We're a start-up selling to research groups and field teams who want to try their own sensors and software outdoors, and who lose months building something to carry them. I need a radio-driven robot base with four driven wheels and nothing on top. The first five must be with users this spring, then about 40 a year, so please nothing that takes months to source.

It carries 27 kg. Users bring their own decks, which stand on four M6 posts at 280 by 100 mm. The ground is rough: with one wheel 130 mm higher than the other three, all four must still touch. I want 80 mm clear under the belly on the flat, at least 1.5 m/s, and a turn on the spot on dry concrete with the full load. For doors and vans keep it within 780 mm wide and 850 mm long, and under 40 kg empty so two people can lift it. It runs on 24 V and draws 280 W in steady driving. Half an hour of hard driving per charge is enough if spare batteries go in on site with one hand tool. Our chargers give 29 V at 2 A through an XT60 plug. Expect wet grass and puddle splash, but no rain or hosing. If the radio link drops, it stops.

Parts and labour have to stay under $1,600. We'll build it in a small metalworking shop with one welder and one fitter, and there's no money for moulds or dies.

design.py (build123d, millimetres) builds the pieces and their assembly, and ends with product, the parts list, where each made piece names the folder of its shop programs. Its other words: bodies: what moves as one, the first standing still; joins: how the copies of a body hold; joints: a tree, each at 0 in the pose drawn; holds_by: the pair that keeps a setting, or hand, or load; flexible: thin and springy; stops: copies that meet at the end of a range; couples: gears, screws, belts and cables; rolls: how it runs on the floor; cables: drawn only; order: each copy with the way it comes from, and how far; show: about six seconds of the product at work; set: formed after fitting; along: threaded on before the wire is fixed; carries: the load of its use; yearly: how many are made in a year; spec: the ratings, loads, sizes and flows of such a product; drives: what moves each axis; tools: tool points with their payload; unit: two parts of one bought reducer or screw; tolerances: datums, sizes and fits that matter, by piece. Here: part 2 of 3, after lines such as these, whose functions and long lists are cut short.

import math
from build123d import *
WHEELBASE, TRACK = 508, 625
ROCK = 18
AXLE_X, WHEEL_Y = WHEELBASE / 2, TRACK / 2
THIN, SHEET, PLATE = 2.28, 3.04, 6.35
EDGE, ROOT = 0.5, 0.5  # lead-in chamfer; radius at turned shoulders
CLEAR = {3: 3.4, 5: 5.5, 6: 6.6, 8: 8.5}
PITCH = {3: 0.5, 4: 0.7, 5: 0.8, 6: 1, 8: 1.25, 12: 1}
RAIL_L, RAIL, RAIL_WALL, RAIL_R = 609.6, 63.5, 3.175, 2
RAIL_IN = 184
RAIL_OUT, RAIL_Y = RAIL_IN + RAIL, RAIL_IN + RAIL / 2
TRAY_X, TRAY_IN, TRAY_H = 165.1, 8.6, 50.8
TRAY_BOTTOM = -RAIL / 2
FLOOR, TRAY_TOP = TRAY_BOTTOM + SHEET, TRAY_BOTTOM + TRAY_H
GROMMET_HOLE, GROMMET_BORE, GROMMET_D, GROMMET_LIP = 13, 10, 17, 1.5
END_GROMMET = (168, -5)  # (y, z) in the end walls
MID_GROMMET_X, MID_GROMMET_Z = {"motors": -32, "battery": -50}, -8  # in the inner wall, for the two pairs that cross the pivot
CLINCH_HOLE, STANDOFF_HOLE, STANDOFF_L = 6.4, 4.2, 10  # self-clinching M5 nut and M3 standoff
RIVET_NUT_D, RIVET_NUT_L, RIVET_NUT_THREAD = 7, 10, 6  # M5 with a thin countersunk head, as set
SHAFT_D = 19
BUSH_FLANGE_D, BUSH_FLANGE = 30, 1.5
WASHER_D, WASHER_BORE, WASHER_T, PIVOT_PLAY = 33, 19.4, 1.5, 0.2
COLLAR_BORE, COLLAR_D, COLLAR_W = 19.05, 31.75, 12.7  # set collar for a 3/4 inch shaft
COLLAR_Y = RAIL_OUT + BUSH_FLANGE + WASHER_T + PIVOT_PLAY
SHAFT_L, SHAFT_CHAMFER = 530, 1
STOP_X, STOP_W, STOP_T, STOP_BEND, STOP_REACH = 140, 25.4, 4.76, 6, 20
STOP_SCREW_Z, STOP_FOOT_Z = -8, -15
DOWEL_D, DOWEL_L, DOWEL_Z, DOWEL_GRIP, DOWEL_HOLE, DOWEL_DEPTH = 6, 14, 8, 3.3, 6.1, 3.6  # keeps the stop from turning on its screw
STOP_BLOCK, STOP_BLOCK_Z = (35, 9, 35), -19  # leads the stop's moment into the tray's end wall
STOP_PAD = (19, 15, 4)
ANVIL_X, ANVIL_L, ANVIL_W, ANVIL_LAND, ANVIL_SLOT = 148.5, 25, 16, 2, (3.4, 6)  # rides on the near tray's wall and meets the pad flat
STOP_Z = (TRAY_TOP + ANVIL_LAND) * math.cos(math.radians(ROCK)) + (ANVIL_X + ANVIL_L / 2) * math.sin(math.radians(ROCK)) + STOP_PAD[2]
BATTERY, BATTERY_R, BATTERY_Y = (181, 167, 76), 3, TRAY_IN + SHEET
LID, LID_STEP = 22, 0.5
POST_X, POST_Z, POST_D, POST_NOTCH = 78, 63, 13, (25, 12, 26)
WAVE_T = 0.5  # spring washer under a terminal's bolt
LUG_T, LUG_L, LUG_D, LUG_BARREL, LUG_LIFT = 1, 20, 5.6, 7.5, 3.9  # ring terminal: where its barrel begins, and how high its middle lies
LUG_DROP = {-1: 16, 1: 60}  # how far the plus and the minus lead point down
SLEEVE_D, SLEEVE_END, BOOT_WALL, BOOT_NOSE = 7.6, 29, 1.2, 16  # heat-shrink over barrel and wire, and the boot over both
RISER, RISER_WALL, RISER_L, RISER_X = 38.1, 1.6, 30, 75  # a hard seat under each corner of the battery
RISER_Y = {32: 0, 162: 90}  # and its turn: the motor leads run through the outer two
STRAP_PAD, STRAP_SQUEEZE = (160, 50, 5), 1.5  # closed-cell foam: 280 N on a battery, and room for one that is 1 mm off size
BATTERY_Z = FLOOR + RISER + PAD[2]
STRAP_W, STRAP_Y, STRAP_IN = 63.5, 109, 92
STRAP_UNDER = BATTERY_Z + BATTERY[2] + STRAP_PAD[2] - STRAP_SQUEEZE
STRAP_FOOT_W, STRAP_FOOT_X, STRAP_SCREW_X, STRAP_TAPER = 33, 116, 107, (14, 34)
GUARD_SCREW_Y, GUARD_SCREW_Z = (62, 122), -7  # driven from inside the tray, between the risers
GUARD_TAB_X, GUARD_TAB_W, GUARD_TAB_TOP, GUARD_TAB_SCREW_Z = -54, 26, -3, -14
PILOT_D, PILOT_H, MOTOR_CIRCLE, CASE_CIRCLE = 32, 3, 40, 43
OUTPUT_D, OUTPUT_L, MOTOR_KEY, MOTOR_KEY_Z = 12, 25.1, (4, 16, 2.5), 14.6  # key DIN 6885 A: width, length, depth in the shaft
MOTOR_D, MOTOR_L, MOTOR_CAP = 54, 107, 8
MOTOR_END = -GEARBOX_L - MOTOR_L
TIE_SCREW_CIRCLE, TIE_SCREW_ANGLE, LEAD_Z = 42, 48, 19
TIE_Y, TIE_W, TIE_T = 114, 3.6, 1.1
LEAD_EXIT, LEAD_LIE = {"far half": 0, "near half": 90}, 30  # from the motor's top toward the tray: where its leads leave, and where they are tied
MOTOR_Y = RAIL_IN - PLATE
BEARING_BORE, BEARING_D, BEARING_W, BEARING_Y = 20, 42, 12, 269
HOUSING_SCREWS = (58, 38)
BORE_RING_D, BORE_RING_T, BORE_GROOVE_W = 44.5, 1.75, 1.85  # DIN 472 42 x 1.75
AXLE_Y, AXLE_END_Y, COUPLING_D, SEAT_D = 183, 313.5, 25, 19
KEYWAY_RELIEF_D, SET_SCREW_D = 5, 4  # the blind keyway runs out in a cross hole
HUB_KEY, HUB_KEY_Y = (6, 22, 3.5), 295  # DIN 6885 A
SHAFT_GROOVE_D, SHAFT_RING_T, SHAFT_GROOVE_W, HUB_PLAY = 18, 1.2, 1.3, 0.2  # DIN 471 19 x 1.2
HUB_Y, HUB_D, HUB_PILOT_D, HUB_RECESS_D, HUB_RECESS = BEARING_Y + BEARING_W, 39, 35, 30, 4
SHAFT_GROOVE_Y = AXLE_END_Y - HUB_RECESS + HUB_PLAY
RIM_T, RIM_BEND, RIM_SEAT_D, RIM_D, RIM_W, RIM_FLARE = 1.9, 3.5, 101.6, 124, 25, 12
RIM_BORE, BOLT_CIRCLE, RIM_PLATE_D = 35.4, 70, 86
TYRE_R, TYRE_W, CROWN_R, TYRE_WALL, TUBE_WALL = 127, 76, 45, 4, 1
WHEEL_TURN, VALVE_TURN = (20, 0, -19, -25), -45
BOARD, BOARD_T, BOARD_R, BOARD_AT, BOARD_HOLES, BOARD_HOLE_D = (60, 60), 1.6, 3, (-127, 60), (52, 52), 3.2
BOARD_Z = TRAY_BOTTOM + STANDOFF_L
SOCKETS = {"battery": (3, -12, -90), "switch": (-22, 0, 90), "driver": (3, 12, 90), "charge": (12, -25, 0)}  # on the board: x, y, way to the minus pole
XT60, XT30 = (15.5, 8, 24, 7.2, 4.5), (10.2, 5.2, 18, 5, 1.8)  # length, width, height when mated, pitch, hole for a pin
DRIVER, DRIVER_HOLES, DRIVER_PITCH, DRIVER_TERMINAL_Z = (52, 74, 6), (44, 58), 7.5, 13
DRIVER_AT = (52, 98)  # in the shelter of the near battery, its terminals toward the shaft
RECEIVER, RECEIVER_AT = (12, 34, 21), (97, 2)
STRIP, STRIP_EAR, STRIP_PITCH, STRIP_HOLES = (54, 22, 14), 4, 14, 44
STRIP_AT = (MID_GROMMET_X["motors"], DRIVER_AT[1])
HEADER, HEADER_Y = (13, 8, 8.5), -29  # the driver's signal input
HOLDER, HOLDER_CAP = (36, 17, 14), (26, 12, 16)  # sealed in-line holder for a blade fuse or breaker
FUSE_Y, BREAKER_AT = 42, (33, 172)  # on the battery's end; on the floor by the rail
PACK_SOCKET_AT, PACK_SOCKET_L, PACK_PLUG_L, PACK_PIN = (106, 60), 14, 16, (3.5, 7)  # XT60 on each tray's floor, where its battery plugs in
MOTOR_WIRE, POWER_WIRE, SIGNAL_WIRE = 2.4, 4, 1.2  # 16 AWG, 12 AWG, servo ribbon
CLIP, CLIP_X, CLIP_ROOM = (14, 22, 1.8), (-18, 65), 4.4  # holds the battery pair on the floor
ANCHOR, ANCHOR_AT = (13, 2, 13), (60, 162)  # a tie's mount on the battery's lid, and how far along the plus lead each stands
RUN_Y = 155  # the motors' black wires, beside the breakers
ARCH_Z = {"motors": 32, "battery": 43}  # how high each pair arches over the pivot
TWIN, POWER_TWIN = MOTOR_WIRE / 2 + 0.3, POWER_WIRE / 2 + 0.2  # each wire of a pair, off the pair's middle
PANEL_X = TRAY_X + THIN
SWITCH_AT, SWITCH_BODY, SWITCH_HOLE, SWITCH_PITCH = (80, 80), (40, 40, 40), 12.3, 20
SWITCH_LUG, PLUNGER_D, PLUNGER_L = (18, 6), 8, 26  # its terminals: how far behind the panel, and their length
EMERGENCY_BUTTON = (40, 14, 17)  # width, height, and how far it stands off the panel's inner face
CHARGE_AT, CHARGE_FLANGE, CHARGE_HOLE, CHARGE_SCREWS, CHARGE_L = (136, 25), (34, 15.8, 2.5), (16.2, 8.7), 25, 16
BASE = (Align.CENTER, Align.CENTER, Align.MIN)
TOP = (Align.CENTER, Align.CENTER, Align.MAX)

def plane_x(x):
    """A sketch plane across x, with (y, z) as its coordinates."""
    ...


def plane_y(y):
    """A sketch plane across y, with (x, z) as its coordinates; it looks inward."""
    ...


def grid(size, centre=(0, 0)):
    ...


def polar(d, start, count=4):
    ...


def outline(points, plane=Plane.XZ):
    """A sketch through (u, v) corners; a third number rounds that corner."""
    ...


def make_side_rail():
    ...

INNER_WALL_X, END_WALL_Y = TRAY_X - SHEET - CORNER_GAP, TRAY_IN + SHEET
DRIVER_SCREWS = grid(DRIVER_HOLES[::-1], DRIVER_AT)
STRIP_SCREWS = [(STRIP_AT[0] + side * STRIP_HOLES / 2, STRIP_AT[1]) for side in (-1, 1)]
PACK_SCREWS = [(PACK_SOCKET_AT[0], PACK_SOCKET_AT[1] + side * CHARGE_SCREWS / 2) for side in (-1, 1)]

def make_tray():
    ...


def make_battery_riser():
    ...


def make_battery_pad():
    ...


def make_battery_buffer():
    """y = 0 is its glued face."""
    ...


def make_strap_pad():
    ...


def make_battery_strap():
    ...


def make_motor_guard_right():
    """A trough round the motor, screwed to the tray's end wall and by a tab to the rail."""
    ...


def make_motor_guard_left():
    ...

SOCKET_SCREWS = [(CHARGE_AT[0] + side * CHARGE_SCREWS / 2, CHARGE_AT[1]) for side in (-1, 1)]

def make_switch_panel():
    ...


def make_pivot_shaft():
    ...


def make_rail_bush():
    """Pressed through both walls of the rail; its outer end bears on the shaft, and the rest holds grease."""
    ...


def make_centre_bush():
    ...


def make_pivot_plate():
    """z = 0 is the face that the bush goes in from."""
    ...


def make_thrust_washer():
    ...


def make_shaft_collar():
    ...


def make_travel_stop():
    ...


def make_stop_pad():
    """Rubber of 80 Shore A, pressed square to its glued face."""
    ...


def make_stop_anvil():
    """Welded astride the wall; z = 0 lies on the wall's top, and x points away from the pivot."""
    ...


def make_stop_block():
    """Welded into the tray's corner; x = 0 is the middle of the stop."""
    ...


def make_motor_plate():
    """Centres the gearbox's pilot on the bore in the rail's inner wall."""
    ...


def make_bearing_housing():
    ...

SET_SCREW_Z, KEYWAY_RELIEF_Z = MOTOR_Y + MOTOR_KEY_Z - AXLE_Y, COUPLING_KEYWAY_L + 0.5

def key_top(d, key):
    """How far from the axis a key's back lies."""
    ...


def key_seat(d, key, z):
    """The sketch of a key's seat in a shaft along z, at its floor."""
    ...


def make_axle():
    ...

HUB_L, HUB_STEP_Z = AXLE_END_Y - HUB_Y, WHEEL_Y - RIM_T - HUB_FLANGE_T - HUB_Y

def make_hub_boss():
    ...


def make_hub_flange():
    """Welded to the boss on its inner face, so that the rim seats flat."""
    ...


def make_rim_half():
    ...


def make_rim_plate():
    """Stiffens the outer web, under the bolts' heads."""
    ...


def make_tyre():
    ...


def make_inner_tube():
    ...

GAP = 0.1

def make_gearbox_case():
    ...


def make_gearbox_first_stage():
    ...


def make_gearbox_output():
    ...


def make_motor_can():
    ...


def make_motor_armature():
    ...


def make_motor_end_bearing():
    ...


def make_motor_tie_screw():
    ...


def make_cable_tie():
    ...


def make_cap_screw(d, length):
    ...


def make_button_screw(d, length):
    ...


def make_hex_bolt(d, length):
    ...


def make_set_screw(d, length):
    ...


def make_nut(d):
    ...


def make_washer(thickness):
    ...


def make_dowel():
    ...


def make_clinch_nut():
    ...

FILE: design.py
def make_rivet_nut():
    """As set: z = 0 is flush with the rail, and the bulge lies behind its wall."""
    r, plain = RIVET_NUT_D / 2, RIVET_NUT_L - RIVET_NUT_THREAD
    bulge = [(r, -RAIL_WALL), (r + 1, -RAIL_WALL), (r + 1, -RAIL_WALL - 1.2), (r, -RAIL_WALL - 1.2)]
    with BuildPart() as nut:
        revolve(outline([(2.8, 0), (r + EDGE, 0), (r, -EDGE), *bulge, (r, -RIVET_NUT_L), (5 / 2, -RIVET_NUT_L), (5 / 2, -plain), (2.8, -plain)]), Axis.Z)
    return nut.part


def make_standoff():
    with BuildPart() as standoff:
        Cylinder(STANDOFF_HOLE / 2, STANDOFF_L, align=BASE)
        Cylinder(3 / 2, STANDOFF_L, align=BASE, mode=Mode.SUBTRACT)
    return standoff.part


def make_key(d, key):
    with BuildPart() as piece:
        extrude(key_seat(d, key, 0), key[0])
    return piece.part


def make_bearing_inner_ring():
    bore = BEARING_BORE / 2
    with BuildPart() as ring:
        revolve(outline([(bore, 0, 0.6), (13.5, 0), (13.5, BEARING_W), (bore, BEARING_W, 0.6)]), Axis.Z)
    return ring.part


def make_bearing_outer_ring():
    outside = BEARING_D / 2
    seals = [(18, BEARING_W), (18, BEARING_W - 0.3), (13.6, BEARING_W - 0.3), (13.6, 0.3), (18, 0.3), (18, 0)]
    with BuildPart() as ring:
        revolve(outline([(outside, 0, 0.6), (outside, BEARING_W, 0.6), *seals]), Axis.Z)
    return ring.part


def make_retaining_ring(outside, inside, thickness, gap):
    with BuildPart() as ring:
        with BuildSketch():
            Circle(outside / 2)
            Circle(inside / 2, mode=Mode.SUBTRACT)
            Rectangle(outside, gap, align=(Align.MAX, Align.CENTER), mode=Mode.SUBTRACT)
        extrude(amount=thickness)
    return ring.part


def make_grommet():
    wall, lip = SHEET / 2, SHEET / 2 + GROMMET_LIP
    half = [(GROMMET_HOLE / 2, wall), (GROMMET_D / 2, wall), (GROMMET_D / 2, lip, 1), (GROMMET_BORE / 2, lip, 1)]
    with BuildPart() as grommet:
        revolve(outline(half + [(r, -z, *rest) for r, z, *rest in half[::-1]]), Axis.Z)
    return grommet.part


# ======== Electrics


def make_battery():
    length, height, width = BATTERY
    with BuildPart() as battery:
        with BuildSketch(plane_y(0)):
            with Locations((0, width / 2)):
                RectangleRounded(length, width, BATTERY_R)
        extrude(amount=-height)
        fillet([e for k in (0, -1) for e in battery.faces().sort_by(Axis.Y)[k].edges()], BATTERY_R / 2)
        with BuildSketch(plane_y(LID)):  # the seam under the lid
            with Locations((0, width / 2)):
                Rectangle(2 * length, 2 * width)
                RectangleRounded(length - 2 * LID_STEP, width - 2 * LID_STEP, BATTERY_R, mode=Mode.SUBTRACT)
        extrude(amount=-1, mode=Mode.SUBTRACT)
        with Locations(*[(end * (length - POST_NOTCH[0]) / 2, POST_NOTCH[1] / 2, width) for end in (-1, 1)]):
            Box(*POST_NOTCH, align=TOP, mode=Mode.SUBTRACT)
        with Locations(*[plane_y(0) * Pos(end * POST_X, POST_Z) for end in (-1, 1)]):
            Cylinder(POST_D / 2, POST_NOTCH[1], align=TOP)
            Cylinder(5 / 2, 10, align=TOP, mode=Mode.SUBTRACT)
    return battery.part


def make_ring_terminal():
    with BuildPart() as lug:
        with BuildSketch():
            Circle(5.5)
            Rectangle(LUG_BARREL, 4, align=(Align.MIN, Align.CENTER))
            Circle(5.3 / 2, mode=Mode.SUBTRACT)
        extrude(amount=LUG_T)
        with Locations((LUG_BARREL, 0, 0)):
            Box(1.5, 4, LUG_LIFT, align=(Align.MAX, Align.CENTER, Align.MIN))
        with Locations(Location((LUG_L, 0, LUG_LIFT), (0, 90, 0))):
            Cylinder(LUG_D / 2, LUG_L - LUG_BARREL, align=TOP)
            Cylinder(POWER_WIRE / 2 + GAP, 4, align=TOP, mode=Mode.SUBTRACT)
    return lug.part


def make_terminal_sleeve():
    with BuildPart() as sleeve:
        with BuildSketch(plane_x(LUG_BARREL)):
            with Locations((0, LUG_LIFT)):
                Circle(SLEEVE_D / 2)
                Circle(LUG_D / 2, mode=Mode.SUBTRACT)
        extrude(amount=SLEEVE_END - LUG_BARREL)
    return sleeve.part


def make_terminal_boot():
    """A cup over post and bolt, and a nose over the start of the sleeve."""
    skirt, roof, room = 10, LUG_LIFT + SLEEVE_D / 2 + GAP, SLEEVE_D + 2 * GAP
    along = (Align.MIN, Align.CENTER, Align.MAX)
    with BuildPart() as boot:
        with Locations((0, 0, roof + BOOT_WALL)):
            Cylinder(POST_D / 2 + 2, skirt + roof + BOOT_WALL, align=TOP)
            Box(BOOT_NOSE, room + 2 * BOOT_WALL, roof + BOOT_WALL - GAP, align=along)
        fillet([e for e in boot.edges().group_by(Axis.Z)[-1] if e.center().X < BOOT_NOSE - GAP], BOOT_WALL)
        with Locations((0, 0, roof)):
            Cylinder(POST_D / 2 - 0.15, skirt + roof, align=TOP, mode=Mode.SUBTRACT)
            Box(BOOT_NOSE, room, roof + skirt, align=along, mode=Mode.SUBTRACT)
    return boot.part


def make_blade_holder():
    """The wire runs along x through the origin; an adhesive pad holds it by its side or its underside."""
    with BuildPart() as holder:
        Box(*HOLDER)
        fillet(holder.edges().filter_by(Axis.X), 2)
        with BuildSketch(Plane.XY.offset(HOLDER[2] / 2)):
            RectangleRounded(HOLDER_CAP[0], HOLDER_CAP[1], 3)
        extrude(amount=HOLDER_CAP[2])
        with Locations(*[Location((end * HOLDER[0] / 2, 0, 0), (0, end * 90, 0)) for end in (-1, 1)]):
            Cylinder(POWER_WIRE / 2 + GAP, 4, align=TOP, mode=Mode.SUBTRACT)
    return holder.part


def plug_size(name):
    return XT30 if name == "charge" else XT60


def pole(name, side):
    """Where a socket's pin stands on the board; side -1 is its plus pole."""
    x, y, turn = SOCKETS[name]
    u, v = polar(plug_size(name)[3], turn, 2)[side < 0]
    return x + u, y + v


def make_power_board():
    with BuildPart() as board:
        with BuildSketch():
            RectangleRounded(*BOARD, BOARD_R)
            with Locations(*grid(BOARD_HOLES)):
                Circle(BOARD_HOLE_D / 2, mode=Mode.SUBTRACT)
            for name in SOCKETS:
                with Locations(pole(name, -1), pole(name, 1)):
                    Circle(plug_size(name)[4] / 2, mode=Mode.SUBTRACT)
        extrude(amount=BOARD_T)
    return board.part


def keyed(size):
    """The section of a two-pole plug; its minus side is chamfered."""
    length, width = size[:2]
    key = width / 3
    return outline([(-length / 2, -width / 2, 1), (-length / 2, width / 2, 1), (length / 2 - key, width / 2), (length / 2, width / 2 - key),
                    (length / 2, key - width / 2), (length / 2 - key, -width / 2)], Plane.XY)


PACK_POLES = [(side * XT60[3] / 2, 0) for side in (-1, 1)]


def make_pack_socket():
    """z = 0 is its mouth; it lies on its -y side, screwed down by two ears."""
    with BuildPart() as socket:
        extrude(keyed(XT60), PACK_SOCKET_L, dir=(0, 0, -1))
        with BuildSketch(plane_y(-XT60[1] / 2)):
            with Locations((0, -PACK_SOCKET_L / 2)):
                SlotOverall(CHARGE_FLANGE[0], 9)
                with Locations((-CHARGE_SCREWS / 2, 0), (CHARGE_SCREWS / 2, 0)):
                    Circle(CLEAR[3] / 2, mode=Mode.SUBTRACT)
        extrude(amount=-CHARGE_FLANGE[2])
        with Locations(*PACK_POLES):
            Cylinder(PACK_PIN[0] / 2, PACK_PIN[1], align=TOP, mode=Mode.SUBTRACT)
            with Locations((0, 0, -PACK_SOCKET_L)):
                Cylinder(0.3 * XT60[3], 3, align=BASE, mode=Mode.SUBTRACT)
    return socket.part


def make_pack_plug():
    with BuildPart() as plug:
        extrude(keyed(XT60), PACK_PLUG_L, dir=(0, 0, 1))
        with Locations(*PACK_POLES):
            Cylinder(PACK_PIN[0] / 2, PACK_PIN[1], align=TOP)
            with Locations((0, 0, PACK_PLUG_L)):
                Cylinder(0.3 * XT60[3], 3, align=TOP, mode=Mode.SUBTRACT)
    return plug.part


def make_plug(size):
    """A keyed two-pole plug, mated with its socket."""
    height, pitch, hole = size[2:]
    with BuildPart() as plug:
        extrude(keyed(size), height, dir=(0, 0, 1))
        with Locations((-pitch / 2, 0, height), (pitch / 2, 0, height)):
            Cylinder(0.3 * pitch, 3, align=TOP, mode=Mode.SUBTRACT)
        with Locations((-pitch / 2, 0), (pitch / 2, 0)):
            Cylinder(hole / 2 - GAP, 2 * BOARD_T, align=TOP)
    return plug.part


def make_driver_heat_sink():
    with BuildPart() as sink:
        with BuildSketch():
            RectangleRounded(DRIVER[0], DRIVER[1], 3)
            with Locations(*grid(DRIVER_HOLES)):
                Circle(3 / 2, mode=Mode.SUBTRACT)
        extrude(amount=DRIVER[2])
    return sink.part


def make_motor_driver():
    width, length, base = DRIVER
    poles = [(k - 2.5) * DRIVER_PITCH for k in range(6)]
    with BuildPart() as driver:
        with BuildSketch(Plane.XY.offset(base)):
            RectangleRounded(width, length, 3)
            with Locations(*grid(DRIVER_HOLES)):
                Circle(CLEAR[3] / 2, mode=Mode.SUBTRACT)
        extrude(amount=BOARD_T)
        with Locations((0, 0, base + BOARD_T)):
            with Locations((0, length / 2 - 6)):
                Box(6 * DRIVER_PITCH, 12, 14, align=BASE)
            with Locations((-8, 14), (8, 14)):
                Cylinder(6.3, 13, align=BASE)
            with GridLocations(10, 11, 4, 2), Locations((0, -7)):
                Box(6, 7, 2.3, align=BASE)
            with Locations((0, HEADER_Y)):
                Box(*HEADER, align=BASE)
        with Locations(*[plane_y(length / 2) * Pos(x, DRIVER_TERMINAL_Z) for x in poles]):
            Cylinder(2.8, 5, align=BASE, mode=Mode.SUBTRACT)
        with Locations(*[(x, length / 2 - 7, base + BOARD_T + 14) for x in poles]):
            Cylinder(2.4, 2, align=TOP, mode=Mode.SUBTRACT)
    return driver.part


def make_receiver():
    with BuildPart() as receiver:
        Box(*RECEIVER)
        fillet(receiver.edges().filter_by(Axis.X), 2)
    return receiver.part


def make_barrier_strip():
    with BuildPart() as strip:
        Box(STRIP[0], STRIP[1], STRIP_EAR, align=BASE)
        Box(2 * STRIP_PITCH + 2, STRIP[1], STRIP[2], align=BASE)
        with Locations(*[(side * STRIP_PITCH / 2, 0, STRIP[2] / 2) for side in (-1, 1)]):
            Box(STRIP_PITCH - 2, STRIP[1], STRIP[2], align=BASE, mode=Mode.SUBTRACT)
            with Locations((0, -5), (0, 5)):
                Cylinder(3.8, 4, align=BASE)
        with Locations((-STRIP_HOLES / 2, 0), (STRIP_HOLES / 2, 0)):
            Cylinder(CLEAR[3] / 2, STRIP_EAR, align=BASE, mode=Mode.SUBTRACT)
    return strip.part


def make_cable_clip():
    length, width, base = CLIP
    with BuildPart() as clip:
        Box(length, width, 2 * base + CLIP_ROOM, align=BASE)
        with Locations((0, -base, base)):
            Box(length, width, CLIP_ROOM, align=BASE, mode=Mode.SUBTRACT)
    return clip.part


ANCHOR_LIFT = ANCHOR[1] + POWER_WIRE / 2 + GAP


def make_lead_anchor():
    """An adhesive mount on z = 0 and the tie in it, round a lead along x."""
    with BuildPart() as anchor:
        Box(ANCHOR[0], ANCHOR[2], ANCHOR[1], align=BASE)
        with BuildSketch(Plane.YZ):
            with Locations((0, ANCHOR_LIFT)):
                Circle(POWER_WIRE / 2 + GAP + TIE_T)
                Circle(POWER_WIRE / 2 + GAP / 2, mode=Mode.SUBTRACT)
        extrude(amount=TIE_W / 2, both=True)
    return anchor.part


def make_main_switch():
    """z = 0 lies on the panel's inner face; on the panel, +y and the terminals look down."""
    with BuildPart() as switch:
        Box(*SWITCH_BODY, align=TOP)
        with Locations(*[Location((side * SWITCH_PITCH / 2, SWITCH_BODY[1] / 2, -SWITCH_LUG[0]), (-90, 0, 0)) for side in (-1, 1)]):
            Cylinder(3.5, SWITCH_LUG[1], align=BASE)
        Cylinder(12 / 2, 10, align=BASE)
        Cylinder(PLUNGER_D / 2, PLUNGER_L, align=BASE)
    return switch.part


def make_emergency_button():
    """The main switch's head, fixed on its plunger once the nut is on; z = 0 as for the switch."""
    width, height, off = EMERGENCY_BUTTON
    with BuildPart() as button:
        with Locations((0, 0, off)):
            Cylinder(width / 2, height, align=BASE)
        fillet(button.edges().sort_by(Axis.Z)[-1], 5)
        Cylinder(PLUNGER_D / 2, PLUNGER_L, align=BASE, mode=Mode.SUBTRACT)
    return button.part


def make_charge_socket():
    with BuildPart() as socket:
        with BuildSketch():
            RectangleRounded(*CHARGE_FLANGE[:2], 4)
            with Locations((-CHARGE_SCREWS / 2, 0), (CHARGE_SCREWS / 2, 0)):
                Circle(CLEAR[3] / 2, mode=Mode.SUBTRACT)
        extrude(amount=CHARGE_FLANGE[2])
        with BuildSketch():
            RectangleRounded(XT60[0], XT60[1], 1)
        extrude(amount=-CHARGE_L)
        with Locations((-XT60[3] / 2, 0), (XT60[3] / 2, 0)):
            Cylinder(1.8, 2 * CHARGE_FLANGE[2], mode=Mode.SUBTRACT)
    return socket.part


# ======== Where everything stands

LEAN = math.degrees(math.atan(AXLE_X * math.sin(math.radians(ROCK)) / TRACK))
PIVOT_HEIGHT = CROWN_R + (TYRE_R - CROWN_R) * math.cos(math.radians(LEAN)) + WHEEL_Y * math.sin(math.radians(LEAN))
FAR = Pos(0, 0, PIVOT_HEIGHT) * Rot(-LEAN, 0, 0)
NEAR = FAR * Rot(0, -ROCK, 0) * Rot(0, 0, 180)
HALVES = {"far half": FAR, "near half": NEAR}
CORNERS = [("far front", "far half", -1), ("far rear", "far half", 1), ("near front", "near half", 1), ("near rear", "near half", -1)]
OUT, IN, UP, DOWN = (0, 1, 0), (0, -1, 0), (0, 0, 1), (0, 0, -1)


def at(origin, z_dir, x_dir=None):
    """A place with its z axis that way."""
    return Plane(origin, x_dir or ((0, 1, 0) if z_dir[0] else (1, 0, 0)), z_dir).location


def both(*places):
    return [half * place for half in HALVES.values() for place in places]


def corners(place):
    """place(end) at all four corners; end is the way along the rail toward that corner."""
    return [HALVES[half] * spot for _, half, end in CORNERS for spot in place(end)]


def fixed(y, spots=((0, 0),), turn=lambda half: 0):
    """On each axle's line at y, the piece's y upward or turned so far toward the tray."""
    return [HALVES[half] * at((end * AXLE_X, y, 0), OUT, (-1, 0, 0)) * Rot(0, 0, -end * turn(half)) * Pos(*spot)
            for _, half, end in CORNERS for spot in spots]


def turning(y, *places):
    """On each axle at y, turned with its wheel."""
    return [HALVES[half] * at((end * AXLE_X, y, 0), OUT, (end, 0, 0)) * Rot(0, 0, angle) * place
            for (_, half, end), angle in zip(CORNERS, WHEEL_TURN) for place in places or [Location()]]


def guard_screws(end, x):
    """On an end wall's screws, z toward that end."""
    return [at((end * x, y, GUARD_SCREW_Z), (end, 0, 0)) for y in GUARD_SCREW_Y]


def on_tab(end, y):
    return at((end * (AXLE_X + GUARD_TAB_X), y, GUARD_TAB_SCREW_Z), IN)


def at_stops(x, y, z, half=FAR):
    """At both stops, x pointing away from the pivot."""
    return [half * Pos(end * x, y, z) * Rot(0, 0, 90 - 90 * end) for end in (-1, 1)]


def post(end):
    """On a battery's terminal, x along its lead; plus is at end -1. Both leads leave by the battery's minus end."""
    drop = math.radians(LUG_DROP[end])
    return at((end * POST_X, BATTERY_Y, BATTERY_Z + POST_Z), IN, (math.cos(drop), 0, -math.sin(drop)))


def on_panel(y, z, out):
    return NEAR * at((-PANEL_X - out, y, z), (-1, 0, 0))


def on_board(x, y, z=BOARD_T):
    return NEAR * Pos(BOARD_AT[0] + x, BOARD_AT[1] + y, BOARD_Z + z)


def on_socket(name):
    x, y, turn = SOCKETS[name]
    return on_board(x, y) * Rot(0, 0, turn)


FLIP, RIM, RADIAL = Rot(180, 0, 0), Rot(0, 0, VALVE_TURN), Rot(0, 90, 0)
RIM_BOLTS = [RIM * Pos(*spot) for spot in polar(BOLT_CIRCLE, 45)]
COLLARS = both(at((0, COLLAR_Y, 0), OUT, DOWN))
RISERS = [Pos(end * RISER_X, y, FLOOR + RISER) * Rot(0, 0, turn) for y, turn in RISER_Y.items() for end in (-1, 1)]
WALL_SCREWS = corners(lambda end: [spot * FLIP for spot in guard_screws(end, TRAY_X - SHEET)])
FUSE_X = (BATTERY[0] + HOLDER[1]) / 2
FUSE_Z = BATTERY_Z + POST_Z - (FUSE_X - POST_X) * math.tan(math.radians(LUG_DROP[1]))
BREAKER_Z, LOW = FLOOR + HOLDER[2] / 2, FLOOR + XT60[1] / 2
PACK_MOUTH = at((PACK_SOCKET_AT[0] + PACK_SOCKET_L / 2, PACK_SOCKET_AT[1], LOW), (1, 0, 0))
DRIVER_PLACE = NEAR * Pos(*DRIVER_AT, FLOOR) * Rot(0, 0, 90)

if __name__ == "__main__":
    side_rail, tray, riser, pad, strap = make_side_rail(), make_tray(), make_battery_riser(), make_battery_pad(), make_battery_strap()
    guard_right, guard_left, stop, stop_pad = make_motor_guard_right(), make_motor_guard_left(), make_travel_stop(), make_stop_pad()
    rail_bush, centre_bush, pivot_plate = make_rail_bush(), make_centre_bush(), make_pivot_plate()
    washer, collar, motor_plate, housing = make_thrust_washer(), make_shaft_collar(), make_motor_plate(), make_bearing_housing()
    axle, hub_boss, hub_flange, rim, rim_plate = make_axle(), make_hub_boss(), make_hub_flange(), make_rim_half(), make_rim_plate()
    tyre, tube, tie, grommet, buffer = make_tyre(), make_inner_tube(), make_cable_tie(), make_grommet(), make_battery_buffer()
    case, first_stage, output = make_gearbox_case(), make_gearbox_first_stage(), make_gearbox_output()
    can, armature, end_bearing, tie_screw = make_motor_can(), make_motor_armature(), make_motor_end_bearing(), make_motor_tie_screw()
    inner_ring, outer_ring = make_bearing_inner_ring(), make_bearing_outer_ring()
    bore_ring, shaft_ring = make_retaining_ring(BORE_RING_D, 36.5, BORE_RING_T, 9), make_retaining_ring(25, SHAFT_GROOVE_D, SHAFT_RING_T, 2)
    motor_key, hub_key = make_key(OUTPUT_D, MOTOR_KEY), make_key(SEAT_D, HUB_KEY)
    battery, lug, sleeve, boot, xt60 = make_battery(), make_ring_terminal(), make_terminal_sleeve(), make_terminal_boot(), make_plug(XT60)
    holder, pack_socket, pack_plug, anchor, strap_pad = make_blade_holder(), make_pack_socket(), make_pack_plug(), make_lead_anchor(), make_strap_pad()
    cap_m5x16, button_m6x25, button_m5x12 = make_cap_screw(5, 16), make_button_screw(6, 25), make_button_screw(5, 12)
    button_m3x12, button_m3x10, button_m3x8 = make_button_screw(3, 12), make_button_screw(3, 10), make_button_screw(3, 8)
    bolt_m8x25, bolt_m5x8, set_m4x5, set_m6x6 = make_hex_bolt(8, 25), make_hex_bolt(5, 8), make_set_screw(SET_SCREW_D, 5), make_set_screw(6, 6)
    nut_m8, nut_m6, nut_m3, wave_washer, rivet_nut, anvil = make_nut(8), make_nut(6), make_nut(3), make_washer(WAVE_T), make_rivet_nut(), make_stop_anvil()
    clinch_nut, standoff, stop_block, dowel, clip = make_clinch_nut(), make_standoff(), make_stop_block(), make_dowel(), make_cable_clip()
    assembly = Compound(children=[
        *[place * side_rail for place in both(Pos(0, RAIL_Y, 0))],  # Side rail
        *[place * tray for place in HALVES.values()],  # Tray
        *[place * Pos(0, 0, -RISER / 2) * riser for place in both(*RISERS)],  # Battery riser
        *[place * pad for place in both(*RISERS)],  # Battery pad
        *[place * buffer for place in both(Pos(0, RAIL_IN, 0))],  # Battery buffer
        *[place * clinch_nut for place in corners(lambda end: guard_screws(end, PANEL_X))[:6]],  # Clinch nut
        *[NEAR * place * clinch_nut for place in guard_screws(-1, PANEL_X + THIN)],  # Clinch nut
        *[place * clinch_nut for place in corners(lambda end: [at((end * STRAP_SCREW_X, STRAP_Y, TRAY_BOTTOM), DOWN)])],  # Clinch nut
        *[place * rivet_nut for place in corners(lambda end: [on_tab(end, RAIL_IN)])],  # Rivet nut
        *[place * rivet_nut for place in fixed(RAIL_OUT, grid(HOUSING_SCREWS))],  # Rivet nut
        *[place * guard_right for place in both(Pos(AXLE_X, 0, 0))],  # Motor guard right
        *[place * guard_left for place in both(Pos(-AXLE_X, 0, 0))],  # Motor guard left
        *[place * button_m5x12 for place in corners(lambda end: [on_tab(end, RAIL_IN - THIN)])],  # Guard screw, thread lock
        *[place * button_m5x12 for place in WALL_SCREWS[:6]],  # Guard screw, thread lock
        *[place * button_m5x12 for place in WALL_SCREWS[6:]],  # Panel screw, thread lock
        *[place * clip for place in both(*[Pos(x, PACK_SOCKET_AT[1], FLOOR) for x in CLIP_X])],  # Cable clip
        *[place * grommet for place in corners(lambda end: [at((end * (TRAY_X - SHEET / 2), *END_GROMMET), (end, 0, 0))])[:3]],  # Grommet
        *[place * grommet for place in both(*[at((x, TRAY_IN + SHEET / 2, MID_GROMMET_Z), OUT) for x in MID_GROMMET_X.values()])],  # Grommet

        FAR * at((0, 0, 0), OUT) * make_pivot_shaft(),  # Pivot shaft-1
        *[place * rail_bush for place in both(at((0, RAIL_OUT, 0), IN))],  # Rail bush
        *[place * pivot_plate for place in both(at((0, TRAY_IN - PLATE, 0), OUT))],  # Pivot plate
        *[place * centre_bush for place in both(at((0, TRAY_IN - PLATE, 0), OUT))],  # Centre bush
        *[place * washer for place in both(at((0, RAIL_OUT + BUSH_FLANGE, 0), OUT))],  # Thrust washer
        FAR * at((0, -WASHER_T / 2, 0), OUT) * washer,  # Thrust washer-3
        *[place * collar for place in COLLARS],  # Shaft collar
        *[place * Pos(SHAFT_D / 2 + 6, 0, COLLAR_W / 2) * RADIAL * set_m6x6 for place in COLLARS],  # Collar set screw, thread lock
        *[FAR * Pos(end * STOP_X, 0, 0) * stop for end in (-1, 1)],  # Travel stop
        *[place * stop_pad for place in at_stops(STOP_X + (STOP_PAD[0] - STOP_W) / 2, -TRAY_IN - SHEET / 2, STOP_Z - STOP_PAD[2])],  # Stop pad
        *[place * anvil for place in at_stops(ANVIL_X, TRAY_IN + SHEET / 2, TRAY_TOP, NEAR)],  # Stop anvil
        *[place * stop_block for place in at_stops(STOP_X, END_WALL_Y + STOP_BLOCK[1] / 2, 0)],  # Stop block
        *[FAR * at((end * STOP_X, TRAY_IN - DOWEL_GRIP, DOWEL_Z), OUT) * dowel for end in (-1, 1)],  # Stop dowel
        *[FAR * at((end * STOP_X, TRAY_IN - STOP_T, STOP_SCREW_Z), IN) * button_m6x25 for end in (-1, 1)],  # Stop screw
        *[FAR * at((end * STOP_X, END_WALL_Y + STOP_BLOCK[1], STOP_SCREW_Z), OUT) * nut_m6 for end in (-1, 1)],  # Stop nut

        *[place * motor_plate for place in fixed(MOTOR_Y)],  # Motor plate
        *[place * case for place in fixed(MOTOR_Y)],  # Gearbox case
        *[place * can for place in fixed(MOTOR_Y, turn=LEAD_EXIT.get)],  # Motor can
        *[place * end_bearing for place in fixed(MOTOR_Y + MOTOR_END)],  # Motor end bearing
        *[place * tie_screw for place in fixed(MOTOR_Y + MOTOR_END + 2, polar(TIE_SCREW_CIRCLE, TIE_SCREW_ANGLE, 2), LEAD_EXIT.get)],  # Motor tie screw
        *[place * armature for place in turning(MOTOR_Y)],  # Motor armature
        *[place * first_stage for place in turning(MOTOR_Y)],  # Gearbox first stage
        *[place * output for place in turning(MOTOR_Y)],  # Gearbox output
        *[place * motor_key for place in turning(MOTOR_Y + MOTOR_KEY_Z)],  # Motor key
        *[place * cap_m5x16 for place in fixed(RAIL_IN + RAIL_WALL, polar(MOTOR_CIRCLE, 45))],  # Motor screw, thread lock
        *[place * tie for place in fixed(TIE_Y, turn=lambda half: LEAD_LIE)],  # Cable tie
        *[place * housing for place in fixed(RAIL_OUT)],  # Bearing housing
        *[place * cap_m5x16 for place in fixed(RAIL_OUT + PLATE, grid(HOUSING_SCREWS))],  # Housing screw, thread lock
        *[place * outer_ring for place in fixed(BEARING_Y)],  # Bearing outer ring
        *[place * bore_ring for place in fixed(BEARING_Y - BORE_RING_T)],  # Bore retaining ring
        *[place * inner_ring for place in turning(BEARING_Y)],  # Bearing inner ring
        *[place * axle for place in turning(AXLE_Y)],  # Axle
        *[place * set_m4x5 for place in turning(AXLE_Y + SET_SCREW_Z, Pos(key_top(OUTPUT_D, MOTOR_KEY) + 5, 0, 0) * RADIAL)],  # Axle set screw, thread lock
        *[place * hub_key for place in turning(HUB_KEY_Y)],  # Hub key
        *[place * shaft_ring for place in turning(SHAFT_GROOVE_Y)],  # Axle retaining ring

        *[place * hub_boss for place in turning(HUB_Y)],  # Hub boss
        *[place * hub_flange for place in turning(HUB_Y + HUB_STEP_Z, RIM)],  # Hub flange
        *[place * rim for place in turning(WHEEL_Y, RIM * FLIP, RIM)],  # Rim half
        *[place * tyre for place in turning(WHEEL_Y, RIM)],  # Tyre
        *[place * tube for place in turning(WHEEL_Y, RIM)],  # Inner tube
        *[place * rim_plate for place in turning(WHEEL_Y + RIM_T, RIM)],  # Rim plate
        *[place * bolt_m8x25 for place in turning(WHEEL_Y + 2 * RIM_T, *RIM_BOLTS)],  # Rim bolt
        *[place * FLIP * nut_m8 for place in turning(HUB_Y + HUB_STEP_Z, *RIM_BOLTS)],  # Rim nut

        *[place * battery for place in both(Pos(0, BATTERY_Y, BATTERY_Z))],  # Battery
        *[place * lug for place in both(post(-1), post(1))],  # Ring terminal
        *[place * Pos(0, 0, LUG_T) * wave_washer for place in both(post(-1), post(1))],  # Terminal washer
        *[place * Pos(0, 0, LUG_T + WAVE_T) * bolt_m5x8 for place in both(post(-1), post(1))],  # Terminal bolt
        *[place * sleeve for place in both(post(-1), post(1))],  # Terminal sleeve
        *[place * boot for place in both(post(-1))],  # Plus boot
        *[place * boot for place in both(post(1))],  # Minus boot
        *[place * anchor for place in both(*[post(-1) * Pos(x, 0, 0) for x in ANCHOR_AT])],  # Lead anchor
        *[place * holder for place in both(Pos(FUSE_X, FUSE_Y, FUSE_Z) * Rot(0, 0, 90))],  # Battery fuse
        *[place * pack_plug for place in both(PACK_MOUTH)],  # Battery plug
        *[place * pack_socket for place in both(PACK_MOUTH)],  # Battery socket
        *[place * holder for place in corners(lambda end: [Pos(end * BREAKER_AT[0], BREAKER_AT[1], BREAKER_Z)])],  # Motor breaker
        *[place * strap for place in both(Pos(0, STRAP_Y, FLOOR))],  # Battery strap
        *[place * strap_pad for place in both(Pos(0, STRAP_Y, STRAP_UNDER - STRAP_PAD[2]))],  # Strap pad
        *[place * button_m5x12 for place in corners(lambda end: [Pos(end * STRAP_SCREW_X, STRAP_Y, FLOOR + SHEET)])],  # Strap screw, thread lock
        *[on_board(x, y, -STANDOFF_L) * standoff for x, y in grid(BOARD_HOLES)],  # Board standoff
        on_board(0, 0, 0) * make_power_board(),  # Power board-1
        *[on_board(x, y) * button_m3x8 for x, y in grid(BOARD_HOLES)],  # Board screw, thread lock
        *[on_socket(name) * xt60 for name in ("battery", "switch", "driver")],  # Power plug
        on_socket("charge") * make_plug(XT30),  # Charge plug-1
        DRIVER_PLACE * make_driver_heat_sink(),  # Driver heat sink-1
        DRIVER_PLACE * make_motor_driver(),  # Motor driver-1
        *[NEAR * at((x, y, TRAY_BOTTOM), DOWN) * button_m3x8 for x, y in DRIVER_SCREWS],  # Driver screw, thread lock
        NEAR * Pos(TRAY_X - SHEET - RECEIVER[0] / 2, *RECEIVER_AT) * make_receiver(),  # Receiver-1
        FAR * Pos(*STRIP_AT, FLOOR) * make_barrier_strip(),  # Barrier strip-1
        *[FAR * at((x, y, TRAY_BOTTOM), DOWN) * button_m3x12 for x, y in STRIP_SCREWS],  # Strip screw
        *[FAR * Pos(x, y, FLOOR + STRIP_EAR) * nut_m3 for x, y in STRIP_SCREWS],  # Strip nut
        NEAR * at((-PANEL_X - THIN, 0, 0), (1, 0, 0)) * make_switch_panel(),  # Switch panel-1
        on_panel(*SWITCH_AT, 0) * make_main_switch(),  # Main switch-1
        on_panel(*SWITCH_AT, THIN) * make_nut(12),  # Switch nut-1
        on_panel(*SWITCH_AT, 0) * make_emergency_button(),  # Emergency button-1
        on_panel(*CHARGE_AT, THIN) * make_charge_socket(),  # Charge socket-1
        *[on_panel(y, z, THIN + CHARGE_FLANGE[2]) * button_m3x10 for y, z in SOCKET_SCREWS],  # Socket screw
        *[on_panel(y, z, 0) * FLIP * nut_m3 for y, z in SOCKET_SCREWS],  # Socket nut
        *[place * button_m3x10 for place in both(*[at((x, y, TRAY_BOTTOM), DOWN) for x, y in PACK_SCREWS])],  # Socket screw
        *[place * nut_m3 for place in both(*[Pos(x, y, FLOOR + CHARGE_FLANGE[2]) for x, y in PACK_SCREWS])],  # Socket nut
    ])


# ======== The product


def point(place, local=(0, 0, 0)):
    return [round(v, 4) for v in (place * Pos(*local)).position]


def way(place, local):
    return [round(v, 6) for v in (place * Pos(*local)).position - place.position]


def of(name, index, each=1):
    """The copies of a piece that belong to that half or corner, counted from 0."""
    return [f"{name}-{index * each + k + 1}" for k in range(each)]


def tapped(d, start, end):
    return {"male": False, "d": d, "pitch": PITCH[d], "from": list(start), "to": list(end)}


def made(name, material, finish="aluminium", **more):
    return {name: {"folder": name.lower().replace(" ", "_"), "material": material, "finish": finish, **more}}


def put(copies, place, local, travel):
    return {"put": copies, "from": way(place, local), "travel": travel}


COLOUR = {1: "red", -1: "black"}


def cable(d, colour, *runs):
    """A wire along runs of (half, corners...), its corners rounded."""
    marks = [(half, Vector(point(HALVES[half], corner))) for half, *spots in runs for corner in spots]
    legs = [b[1] - a[1] for a, b in zip(marks, marks[1:])]
    through = [(*marks[0], legs[0])]
    for k, (half, corner) in enumerate(marks[1:-1]):
        before, after = legs[k], legs[k + 1]
        room = min(before.length * (0.95 if k == 0 else 0.48), after.length * (0.95 if k == len(legs) - 2 else 0.48))
        reach = min(4.5 * d * math.tan(math.radians(before.get_angle(after) / 2)) + 1, room)
        through += [(half, corner - before.normalized() * reach, before), (half, corner + after.normalized() * reach, after)]
    through.append((*marks[-1], legs[-1]))
    return {"d": d, "finish": f"{colour} plastic",
            "through": [[half, [round(v, 2) for v in spot], [round(v, 4) for v in heading.normalized()]] for half, spot, heading in through]}


def motor_lead(half, end, side):
    """From the motor's rear cap, along the can and under the tie."""
    start, skin, aside = LEAD_EXIT[half], MOTOR_D / 2 + MOTOR_WIRE / 2 + 0.15, side * TWIN
    marks = [(MOTOR_Y + MOTOR_END + 1, LEAD_Z, start), (3, LEAD_Z, start), (3, 36, start), (21, 35, 0.9 * start), (37 - side, skin + 2.5, 0.4 * start + 10),
             (62, skin + 2, LEAD_LIE - 15), (TIE_Y - 12, skin, LEAD_LIE), (TIE_Y + 18 + side, skin, LEAD_LIE)]
    spots = [(y, Vector(aside, radius).rotate(Axis.Z, angle)) for y, radius, angle in marks]
    return [(end * (AXLE_X + spot.X), y, spot.Y) for y, spot in spots]

def motor_leads(half, end, source):
    """A motor's pair, from the terminals that source(end, side) names: along the rail through a riser, the red wire by way of its breaker."""
    runs = []
    for side, run_y in ((1, BREAKER_AT[1]), (-1, RUN_Y - end * TWIN)):
        y, z = END_GROMMET[0], END_GROMMET[1] + side * TWIN
        if (half, end) == ("near half", -1):  # over the wall, beside the switch panel
            y += 5 + side * TWIN
            way_in = [(-218, 160 + 2 * side, 20), (-186, y - 5, 22), (-160, y - 4, 41), (-134, y - 2, 51), (-104, y, 46)]
        else:
            way_in = [(end * 218, 160 + 2 * side, 18 + 1.6 * side), (end * 190, y, z), (end * 145, y, z)]
        outer = [*motor_lead(half, end, side), *way_in, (end * 104, run_y, BREAKER_Z)]
        inner = source(end, side)
        x = inner[-1][0]
        if side > 0:
            first, last = ((end * (BREAKER_AT[0] + k * (HOLDER[0] / 2 - 4)), run_y, BREAKER_Z) for k in (-1, 1))
            runs += [("red", [*inner, (x, run_y, BREAKER_Z), first]), ("red", [last, *outer[::-1]])]
        else:
            runs += [("black", [*inner, (x, run_y, BREAKER_Z - 4.5 * (end > 0)), *outer[::-1]])]
    return [cable(MOTOR_WIRE, colour, (half, *run)) for colour, run in runs]


def plug_lead(name, side, rise):
    """Up out of a plug on the power board; side -1 is its plus pole."""
    x, y = (u + v for u, v in zip(BOARD_AT, pole(name, side)))
    return [(x, y, BOARD_Z + BOARD_T + plug_size(name)[2] - 3), (x, y, rise)]


def driver_lead(terminal, x, lift=0):
    """Out of one of the driver's six terminals, as far as x."""
    y, z = DRIVER_AT[1] + (terminal - 2.5) * DRIVER_PITCH, FLOOR + DRIVER_TERMINAL_Z + lift
    return [(DRIVER_AT[0] - DRIVER[1] / 2 + 5, y, z), (x, y, z)]


def strip_lead(side, toward, y, aside=0):
    x, z = STRIP_AT[0] + side * STRIP_PITCH / 2 + aside, FLOOR + STRIP[2] / 2 + 4 + (MOTOR_WIRE if aside else POWER_WIRE) / 2
    return [(x, STRIP_AT[1] + toward * 5, z), (x, y, z)]


def pack_lead(side, x):
    """Along the floor to x, out of the battery's plug or the back of its socket; side 1 is plus, the XT60's square side."""
    mouth, y = PACK_MOUTH.position.X, PACK_SOCKET_AT[1] - side * XT60[3] / 2
    return [(mouth + PACK_PLUG_L - 3 if x > mouth else mouth - PACK_SOCKET_L + 3, y, LOW), (x, y, LOW)]


def crossing(pair, side):
    """One half's share of a wire that crosses the pivot: through its grommet and up, midway between the walls; side 1 is the inner wire."""
    x = MID_GROMMET_X[pair] + side * POWER_TWIN
    return [(x, 28, MID_GROMMET_Z), (x, 0, MID_GROMMET_Z), (x, 0, ARCH_Z[pair] - side * POWER_TWIN)]


def battery_leads(half):
    """A battery's own leads stay with it. The plus lead is sleeved and tied to the lid; the minus lead reaches the fuse in 40 mm."""
    lug = lambda end, x, lift=LUG_LIFT: tuple((post(end) * Pos(x, 0, lift)).position)
    fuse = [(FUSE_X, FUSE_Y + k * (HOLDER[0] / 2 - 4), FUSE_Z) for k in (-1, 1)]
    corner, (plus, minus) = lug(-1, 200, ANCHOR_LIFT), (pack_lead(side, 148)[::-1] for side in (1, -1))
    runs = [[lug(-1, LUG_L - 4), corner, (corner[0], plus[0][1], corner[2]), (*plus[0][:2], corner[2]), *plus],
            [lug(1, LUG_L - 4), (FUSE_X, BATTERY_Y - LUG_LIFT, FUSE_Z), fuse[0]],
            [fuse[1], (FUSE_X, 74, FUSE_Z), (125, 74, FUSE_Z), (*minus[0][:2], FUSE_Z), *minus]]
    return [cable(POWER_WIRE, "black", (half, *run)) for run in runs]


def pack_leads():
    """The two sockets in series: far plus to near minus, and the ends of the string to the power board."""
    far, near = HALVES
    link, minus = crossing("battery", 1), crossing("battery", -1)
    return [cable(POWER_WIRE, "black", (far, *pack_lead(1, link[0][0]), *link), (near, *link[::-1], *pack_lead(-1, link[0][0])[::-1])),
            cable(POWER_WIRE, "black", (far, *pack_lead(-1, minus[0][0]), *minus),
                  (near, *minus[::-1], (minus[0][0], 56, 0), (-82, 56, 2), *plug_lead("battery", 1, 20)[::-1])),
            cable(POWER_WIRE, "red", (near, *pack_lead(1, -30), (-65, 62, 1), *plug_lead("battery", -1, 20)[::-1]))]


def board_leads(side):
    """One wire of each pair from the power board: to the switch, the driver and the charge socket."""
    switch_y, charge_y, behind = SWITCH_AT[0] + side * SWITCH_PITCH / 2, CHARGE_AT[0] + side * XT60[3] / 2, -PANEL_X
    switch_x, switch_z = behind + SWITCH_LUG[0], SWITCH_AT[1] - SWITCH_BODY[1] / 2 - SWITCH_LUG[1]
    switch = [*plug_lead("switch", side, 14), (switch_x, switch_y, switch_z - 16), (switch_x, switch_y, switch_z)]
    charge = [*plug_lead("charge", side, CHARGE_AT[1]), (2 * side - 132, 104, CHARGE_AT[1]), (2 * side - 132, charge_y, CHARGE_AT[1]),
              (behind - THIN + CHARGE_L, charge_y, CHARGE_AT[1])]
    supply = [*plug_lead("driver", side, 20), (-80 - 2 * side, 70 + 3 * side, 2), *driver_lead(2 + (side > 0), -50 - 2 * side)[::-1]]
    return [cable(d, colour, ("near half", *run))
            for d, colour, run in ((POWER_WIRE, "red", switch), (POWER_WIRE, COLOUR[-side], supply), (MOTOR_WIRE, COLOUR[-side], charge))]


def far_feed(side):
    """One wire of the far side's channel, from the driver over the pivot to the strip."""
    (far, near), arch = HALVES, crossing("motors", side)
    return cable(POWER_WIRE, "black", (near, *driver_lead(int(side < 0), arch[0][0]), *arch), (far, *arch[::-1], *strip_lead(side, -1, 72)[::-1]))


def harness():
    x, (y, z) = TRAY_X - SHEET - RECEIVER[0] / 2, RECEIVER_AT
    header = (DRIVER_AT[0] - HEADER_Y, DRIVER_AT[1])
    signal = [(x, y + RECEIVER[1] / 2, z), (x, 137, -8), (header[0], 137, -8), (*header, z), (*header, FLOOR + DRIVER[2] + BOARD_T + HEADER[2])]
    sources = {"near half": lambda end, side: driver_lead(4 + (side > 0), 3 * end if side > 0 else 3 * end - 12, -end * TWIN),
               "far half": lambda end, side: strip_lead(side, 1, 122 - 2 * end, end * TWIN) + [(3 * end, 142 - 2 * end, BREAKER_Z)] * (side > 0)}
    return [*[wire for half in HALVES for wire in battery_leads(half)], *pack_leads(),
            *[wire for side in (1, -1) for wire in (*board_leads(side), far_feed(side))],
            *[wire for _, half, end in CORNERS for wire in motor_leads(half, end, sources[half])], cable(SIGNAL_WIRE, "brown", ("near half", *signal))]


GEAR_MOTOR = "planetary gear motor 52 mm, 24 V 49 W, 26:1, 136 rpm, 2.3 N m, with suppression capacitors"
WHEEL = "10 inch pneumatic wheel: 3.00-4 tyre, inner tube with bent valve, steel split rim with 4 bolt holes on 70 mm"
SWITCH_NAME = "emergency battery switch 24 V DC 50 A, push to break, latching, pull to reset, M12 x 1 neck"
DRIVER_NAME = "dual motor driver 6 to 34 V, 2 x 30 A, current limit set to 25 A a channel, RC input with failsafe, 5 V output"
MOTOR_PARTS = {"Gearbox case": 1, "Motor can": 1, "Motor end bearing": 1, "Motor tie screw": 2, "Motor armature": 1, "Gearbox first stage": 1, "Gearbox output": 1}
WHEEL_UNIT = {"Rim half": 2, "Rim plate": 1, "Tyre": 1, "Inner tube": 1}
WHEEL_PARTS = {"Gearbox output": 1, "Motor key": 1, "Bearing inner ring": 1, "Axle": 1, "Axle set screw, thread lock": 1, "Hub key": 1,
               "Axle retaining ring": 1, "Hub boss": 1, "Hub flange": 1, **WHEEL_UNIT, "Rim bolt": 4, "Rim nut": 4}
HALF_PARTS = {"Side rail": 1, "Tray": 1, "Battery riser": 4, "Battery pad": 4, "Battery buffer": 1, "Motor guard right": 1, "Motor guard left": 1,
              "Cable clip": 2, "Rail bush": 1, "Pivot plate": 1, "Centre bush": 1,
              "Motor plate": 2, "Gearbox case": 2, "Motor can": 2, "Motor end bearing": 2, "Motor tie screw": 4, "Motor screw, thread lock": 8,
              "Cable tie": 2, "Bearing housing": 2, "Housing screw, thread lock": 8, "Bearing outer ring": 2, "Bore retaining ring": 2, "Battery": 1,
              "Ring terminal": 2, "Terminal washer": 2, "Terminal bolt": 2, "Terminal sleeve": 2, "Plus boot": 1, "Minus boot": 1, "Lead anchor": 2,
              "Battery fuse": 1, "Battery plug": 1, "Battery socket": 1, "Motor breaker": 2, "Battery strap": 1, "Strap pad": 1, "Strap screw, thread lock": 2}
NEAR_ONLY = {"Board standoff": 4, "Power board": 1, "Board screw, thread lock": 4, "Power plug": 3, "Charge plug": 1, "Driver heat sink": 1, "Motor driver": 1,
             "Driver screw, thread lock": 4, "Receiver": 1, "Switch panel": 1, "Panel screw, thread lock": 2, "Main switch": 1, "Switch nut": 1, "Emergency button": 1,
             "Charge socket": 1, "Socket screw": 2, "Socket nut": 2, "Stop anvil": 2}


def copies(parts, index):
    return [copy for name, each in parts.items() for copy in of(name, index, each)]


def fixed_nuts(c):
    """A corner's nuts: clinched in the guard's flange and under the tray's floor, riveted in the rail behind the guard's tab and the bearing housing."""
    return of("Clinch nut", c, 2), of("Clinch nut", c + 8), of("Rivet nut", c), of("Rivet nut", c + 1, 4)


def guard_fasteners(c):
    """A corner's screws: that of the guard's tab, and those in the end wall."""
    return of("Guard screw, thread lock", c), of("Guard screw, thread lock", c + 2, 2) if c < 3 else of("Panel screw, thread lock", 0, 2)


def guard_of(c):
    return f"Motor guard {'right' if CORNERS[c][2] > 0 else 'left'}-{c // 2 + 1}"


def nut_carrier(c):
    """The outermost sheet on a corner's wall screws."""
    return guard_of(c) if c < 3 else "Switch panel-1"


def mid_grommets(h):
    return [f"Grommet-{2 * h + k}" for k in (4, 5)]


def frame_steps(h, half):
    """A half frame is TIG welded in a fixture, the floor stitched to the rail from below. It is straightened and its seats are bored before anything else goes on."""
    steps = [{"put": of("Tray", h)}, put(of("Battery riser", h, 4), half, UP, 60), put(of("Pivot plate", h), half, IN, 20)]
    steps += [put([f"@stop block {k}"], half, OUT, 20) for k in (1, 2)] if half is FAR else [put(of("Stop anvil", 0, 2), half, UP, 20)]
    steps += [put(of("Side rail", h), half, OUT, 30), put(of("Rail bush", h), half, OUT, 75), put(of("Centre bush", h), half, IN, 15),
              put(mid_grommets(h), half, IN, 15)]
    for c in (2 * h, 2 * h + 1):
        end = CORNERS[c][2]
        (_, floor, tab, housing), (tab_screw, wall_screws) = fixed_nuts(c), guard_fasteners(c)
        steps += [put(floor, half, DOWN, 10), put(tab, half, IN, 15), put(housing, half, OUT, 15), put(of("Motor plate", c), half, IN, 20)]
        if c < 3:
            steps += [put([f"@nutted {c + 1}"], half, DOWN, 60), put(of("Grommet", c), half, (end, 0, 0), 12)]
        else:
            steps += [put([guard_of(c)], half, DOWN, 60), put([f"@nutted {c + 1}"], half, UP, 80)]
        steps += [put(wall_screws, half, (-end, 0, 0), 15), put(tab_screw, half, IN, 15)]
    return steps + [put(of("Battery pad", h, 4) + of("Cable clip", h, 2) + of("Motor breaker", h, 2) + of("Battery socket", h), half, UP, 60),
                    put(of("Socket screw", h + 1, 2), half, DOWN, 15), put(of("Socket nut", h + 1, 2), half, UP, 15), put(of("Battery buffer", h), half, IN, 15)]


def drive_steps(c, half):
    """The motor's screws are driven through the rail's outer bore, the set screw through its open end."""
    key_way = turning(0)[c]
    return [put([f"@motor {c + 1}"], half, IN, 200), put(of("Motor screw, thread lock", c, 4), half, OUT, 75), put([f"@cartridge {c + 1}"], half, OUT, 80),
            put(of("Housing screw, thread lock", c, 4), half, OUT, 30), put(of("Axle set screw, thread lock", c), key_way, (1, 0, 0), 12),
            put(of("Hub key", c), key_way, (1, 0, 0), 15), {"put": of("Cable tie", c), "in_place": "tied"}]


def bench_groups():
    """A battery is wired on the bench, its fuse going in last. A wheel is let down and opened while its hub is bolted on."""
    groups = []
    for h, half in enumerate(HALVES.values()):
        lugs = [(2 * h + k, half * post(end)) for k, end in enumerate((-1, 1))]
        groups += [{"group": f"lug {k + 1}", "steps": [{"put": of("Ring terminal", k)}, put(of("Terminal sleeve", k), place, (1, 0, 0), 20)]} for k, place in lugs]
        groups += [
            {"group": f"battery {h + 1}", "steps": [
                {"put": of("Battery", h)}, *[put([f"@lug {k + 1}"], half, IN, 15) for k, _ in lugs], put(of("Terminal washer", h, 2), half, IN, 15),
                put(of("Terminal bolt", h, 2), half, IN, 15), put(of("Plus boot", h) + of("Minus boot", h) + of("Lead anchor", h, 2), half, IN, 25),
                put(of("Battery fuse", h), half, (1, 0, 0), 20)]},
            {"group": f"strap {h + 1}", "steps": [{"put": of("Battery strap", h)}, put(of("Strap pad", h), half, DOWN, 130)]}]
    for c, (_, name, end) in enumerate(CORNERS):
        half = HALVES[name]
        groups += [
            {"group": f"nutted {c + 1}", "steps": [{"put": [nut_carrier(c)]}, put(fixed_nuts(c)[0], half, (end, 0, 0), 10)]},
            {"group": f"motor {c + 1}", "steps": [{"put": copies(MOTOR_PARTS, c)}, put(of("Motor key", c), turning(0)[c], (1, 0, 0), 12)]},
            {"group": f"cartridge {c + 1}", "steps": [
                {"put": of("Bearing housing", c)}, put(of("Bearing outer ring", c) + of("Bearing inner ring", c), half, IN, 45),
                put(of("Bore retaining ring", c), half, IN, 35), put(of("Axle", c), half, IN, 80)]},
            {"group": f"wheel {c + 1}", "steps": [
                {"put": of("Hub boss", c)}, put(of("Hub flange", c), half, OUT, 15), put(of("Rim half", 2 * c), half, OUT, 40),
                put(of("Tyre", c) + of("Inner tube", c), half, OUT, 80), put(of("Rim half", 2 * c + 1) + of("Rim plate", c), half, OUT, 50),
                put(of("Rim bolt", c, 4), half, OUT, 50), put(of("Rim nut", c, 4), half, IN, 40)]}]
    for k in range(2):
        groups += [{"group": f"stop {k + 1}", "steps": [{"put": of("Travel stop", k)}, put(of("Stop pad", k), FAR, DOWN, 10)]},
                   {"group": f"stop block {k + 1}", "steps": [{"put": of("Stop block", k)}, put(of("Stop dowel", k), FAR, IN, 15)]}]
    return groups + [{"group": "board", "steps": [{"put": ["Power board-1"]}, put(of("Power plug", 0, 3) + ["Charge plug-1"], NEAR, UP, 10)]}]


def assembly_order():
    rearward = (-1, 0, 0)
    near = [*frame_steps(1, NEAR), *drive_steps(2, NEAR), *drive_steps(3, NEAR),
            put(of("Board standoff", 0, 4), NEAR, DOWN, 15), put(["@board"], NEAR, UP, 60), put(of("Board screw, thread lock", 0, 4), NEAR, UP, 50),
            put(["Driver heat sink-1", "Motor driver-1"], NEAR, UP, 60), put(of("Driver screw, thread lock", 0, 4), NEAR, DOWN, 15),
            put(["Receiver-1"], NEAR, rearward, 20), put(["Main switch-1"], NEAR, (1, 0, 0), 40), put(["Switch nut-1"], NEAR, rearward, 30),
            put(["Emergency button-1"], NEAR, rearward, 20),
            put(["Charge socket-1"], NEAR, rearward, 25), put(of("Socket screw", 0, 2), NEAR, rearward, 15),
            put(of("Socket nut", 0, 2), NEAR, (1, 0, 0), 15)]
    order = [*bench_groups(), {"group": "near half", "steps": near}, *frame_steps(0, FAR), *drive_steps(0, FAR), *drive_steps(1, FAR),
             put(["@stop 1"], FAR, IN, 20), put(["@stop 2"], FAR, IN, 20), put(of("Stop screw", 0, 2), FAR, IN, 30), put(of("Stop nut", 0, 2), FAR, OUT, 15),
             put(["Barrier strip-1"], FAR, UP, 60), put(of("Strip screw", 0, 2), FAR, DOWN, 20), put(of("Strip nut", 0, 2), FAR, UP, 20),
             put(["Pivot shaft-1"], FAR, OUT, SHAFT_L), put(["Thrust washer-3"], FAR, IN, 280), put(["@near half"], FAR, IN, 280)]
    for h, half in enumerate(HALVES.values()):
        order += [put(of("Thrust washer", h), half, OUT, 25), put(of("Shaft collar", h), half, OUT, 25), put(of("Collar set screw, thread lock", h), half, DOWN, 25)]
    for c, (_, name, _) in enumerate(CORNERS):
        order += [put([f"@wheel {c + 1}"], HALVES[name], OUT, 60), put(of("Axle retaining ring", c), HALVES[name], OUT, 45)]
    for h, half in enumerate(HALVES.values()):
        order += [put([f"@battery {h + 1}"], half, UP, 120), put([f"@strap {h + 1}"], half, UP, 130), put(of("Strap screw, thread lock", h, 2), half, UP, 20)]
    return order + [{"put": of("Battery plug", h), "path": [way(half, (12, 0, 0)), way(half, (0, 0, 150))]} for h, half in enumerate(HALVES.values())]
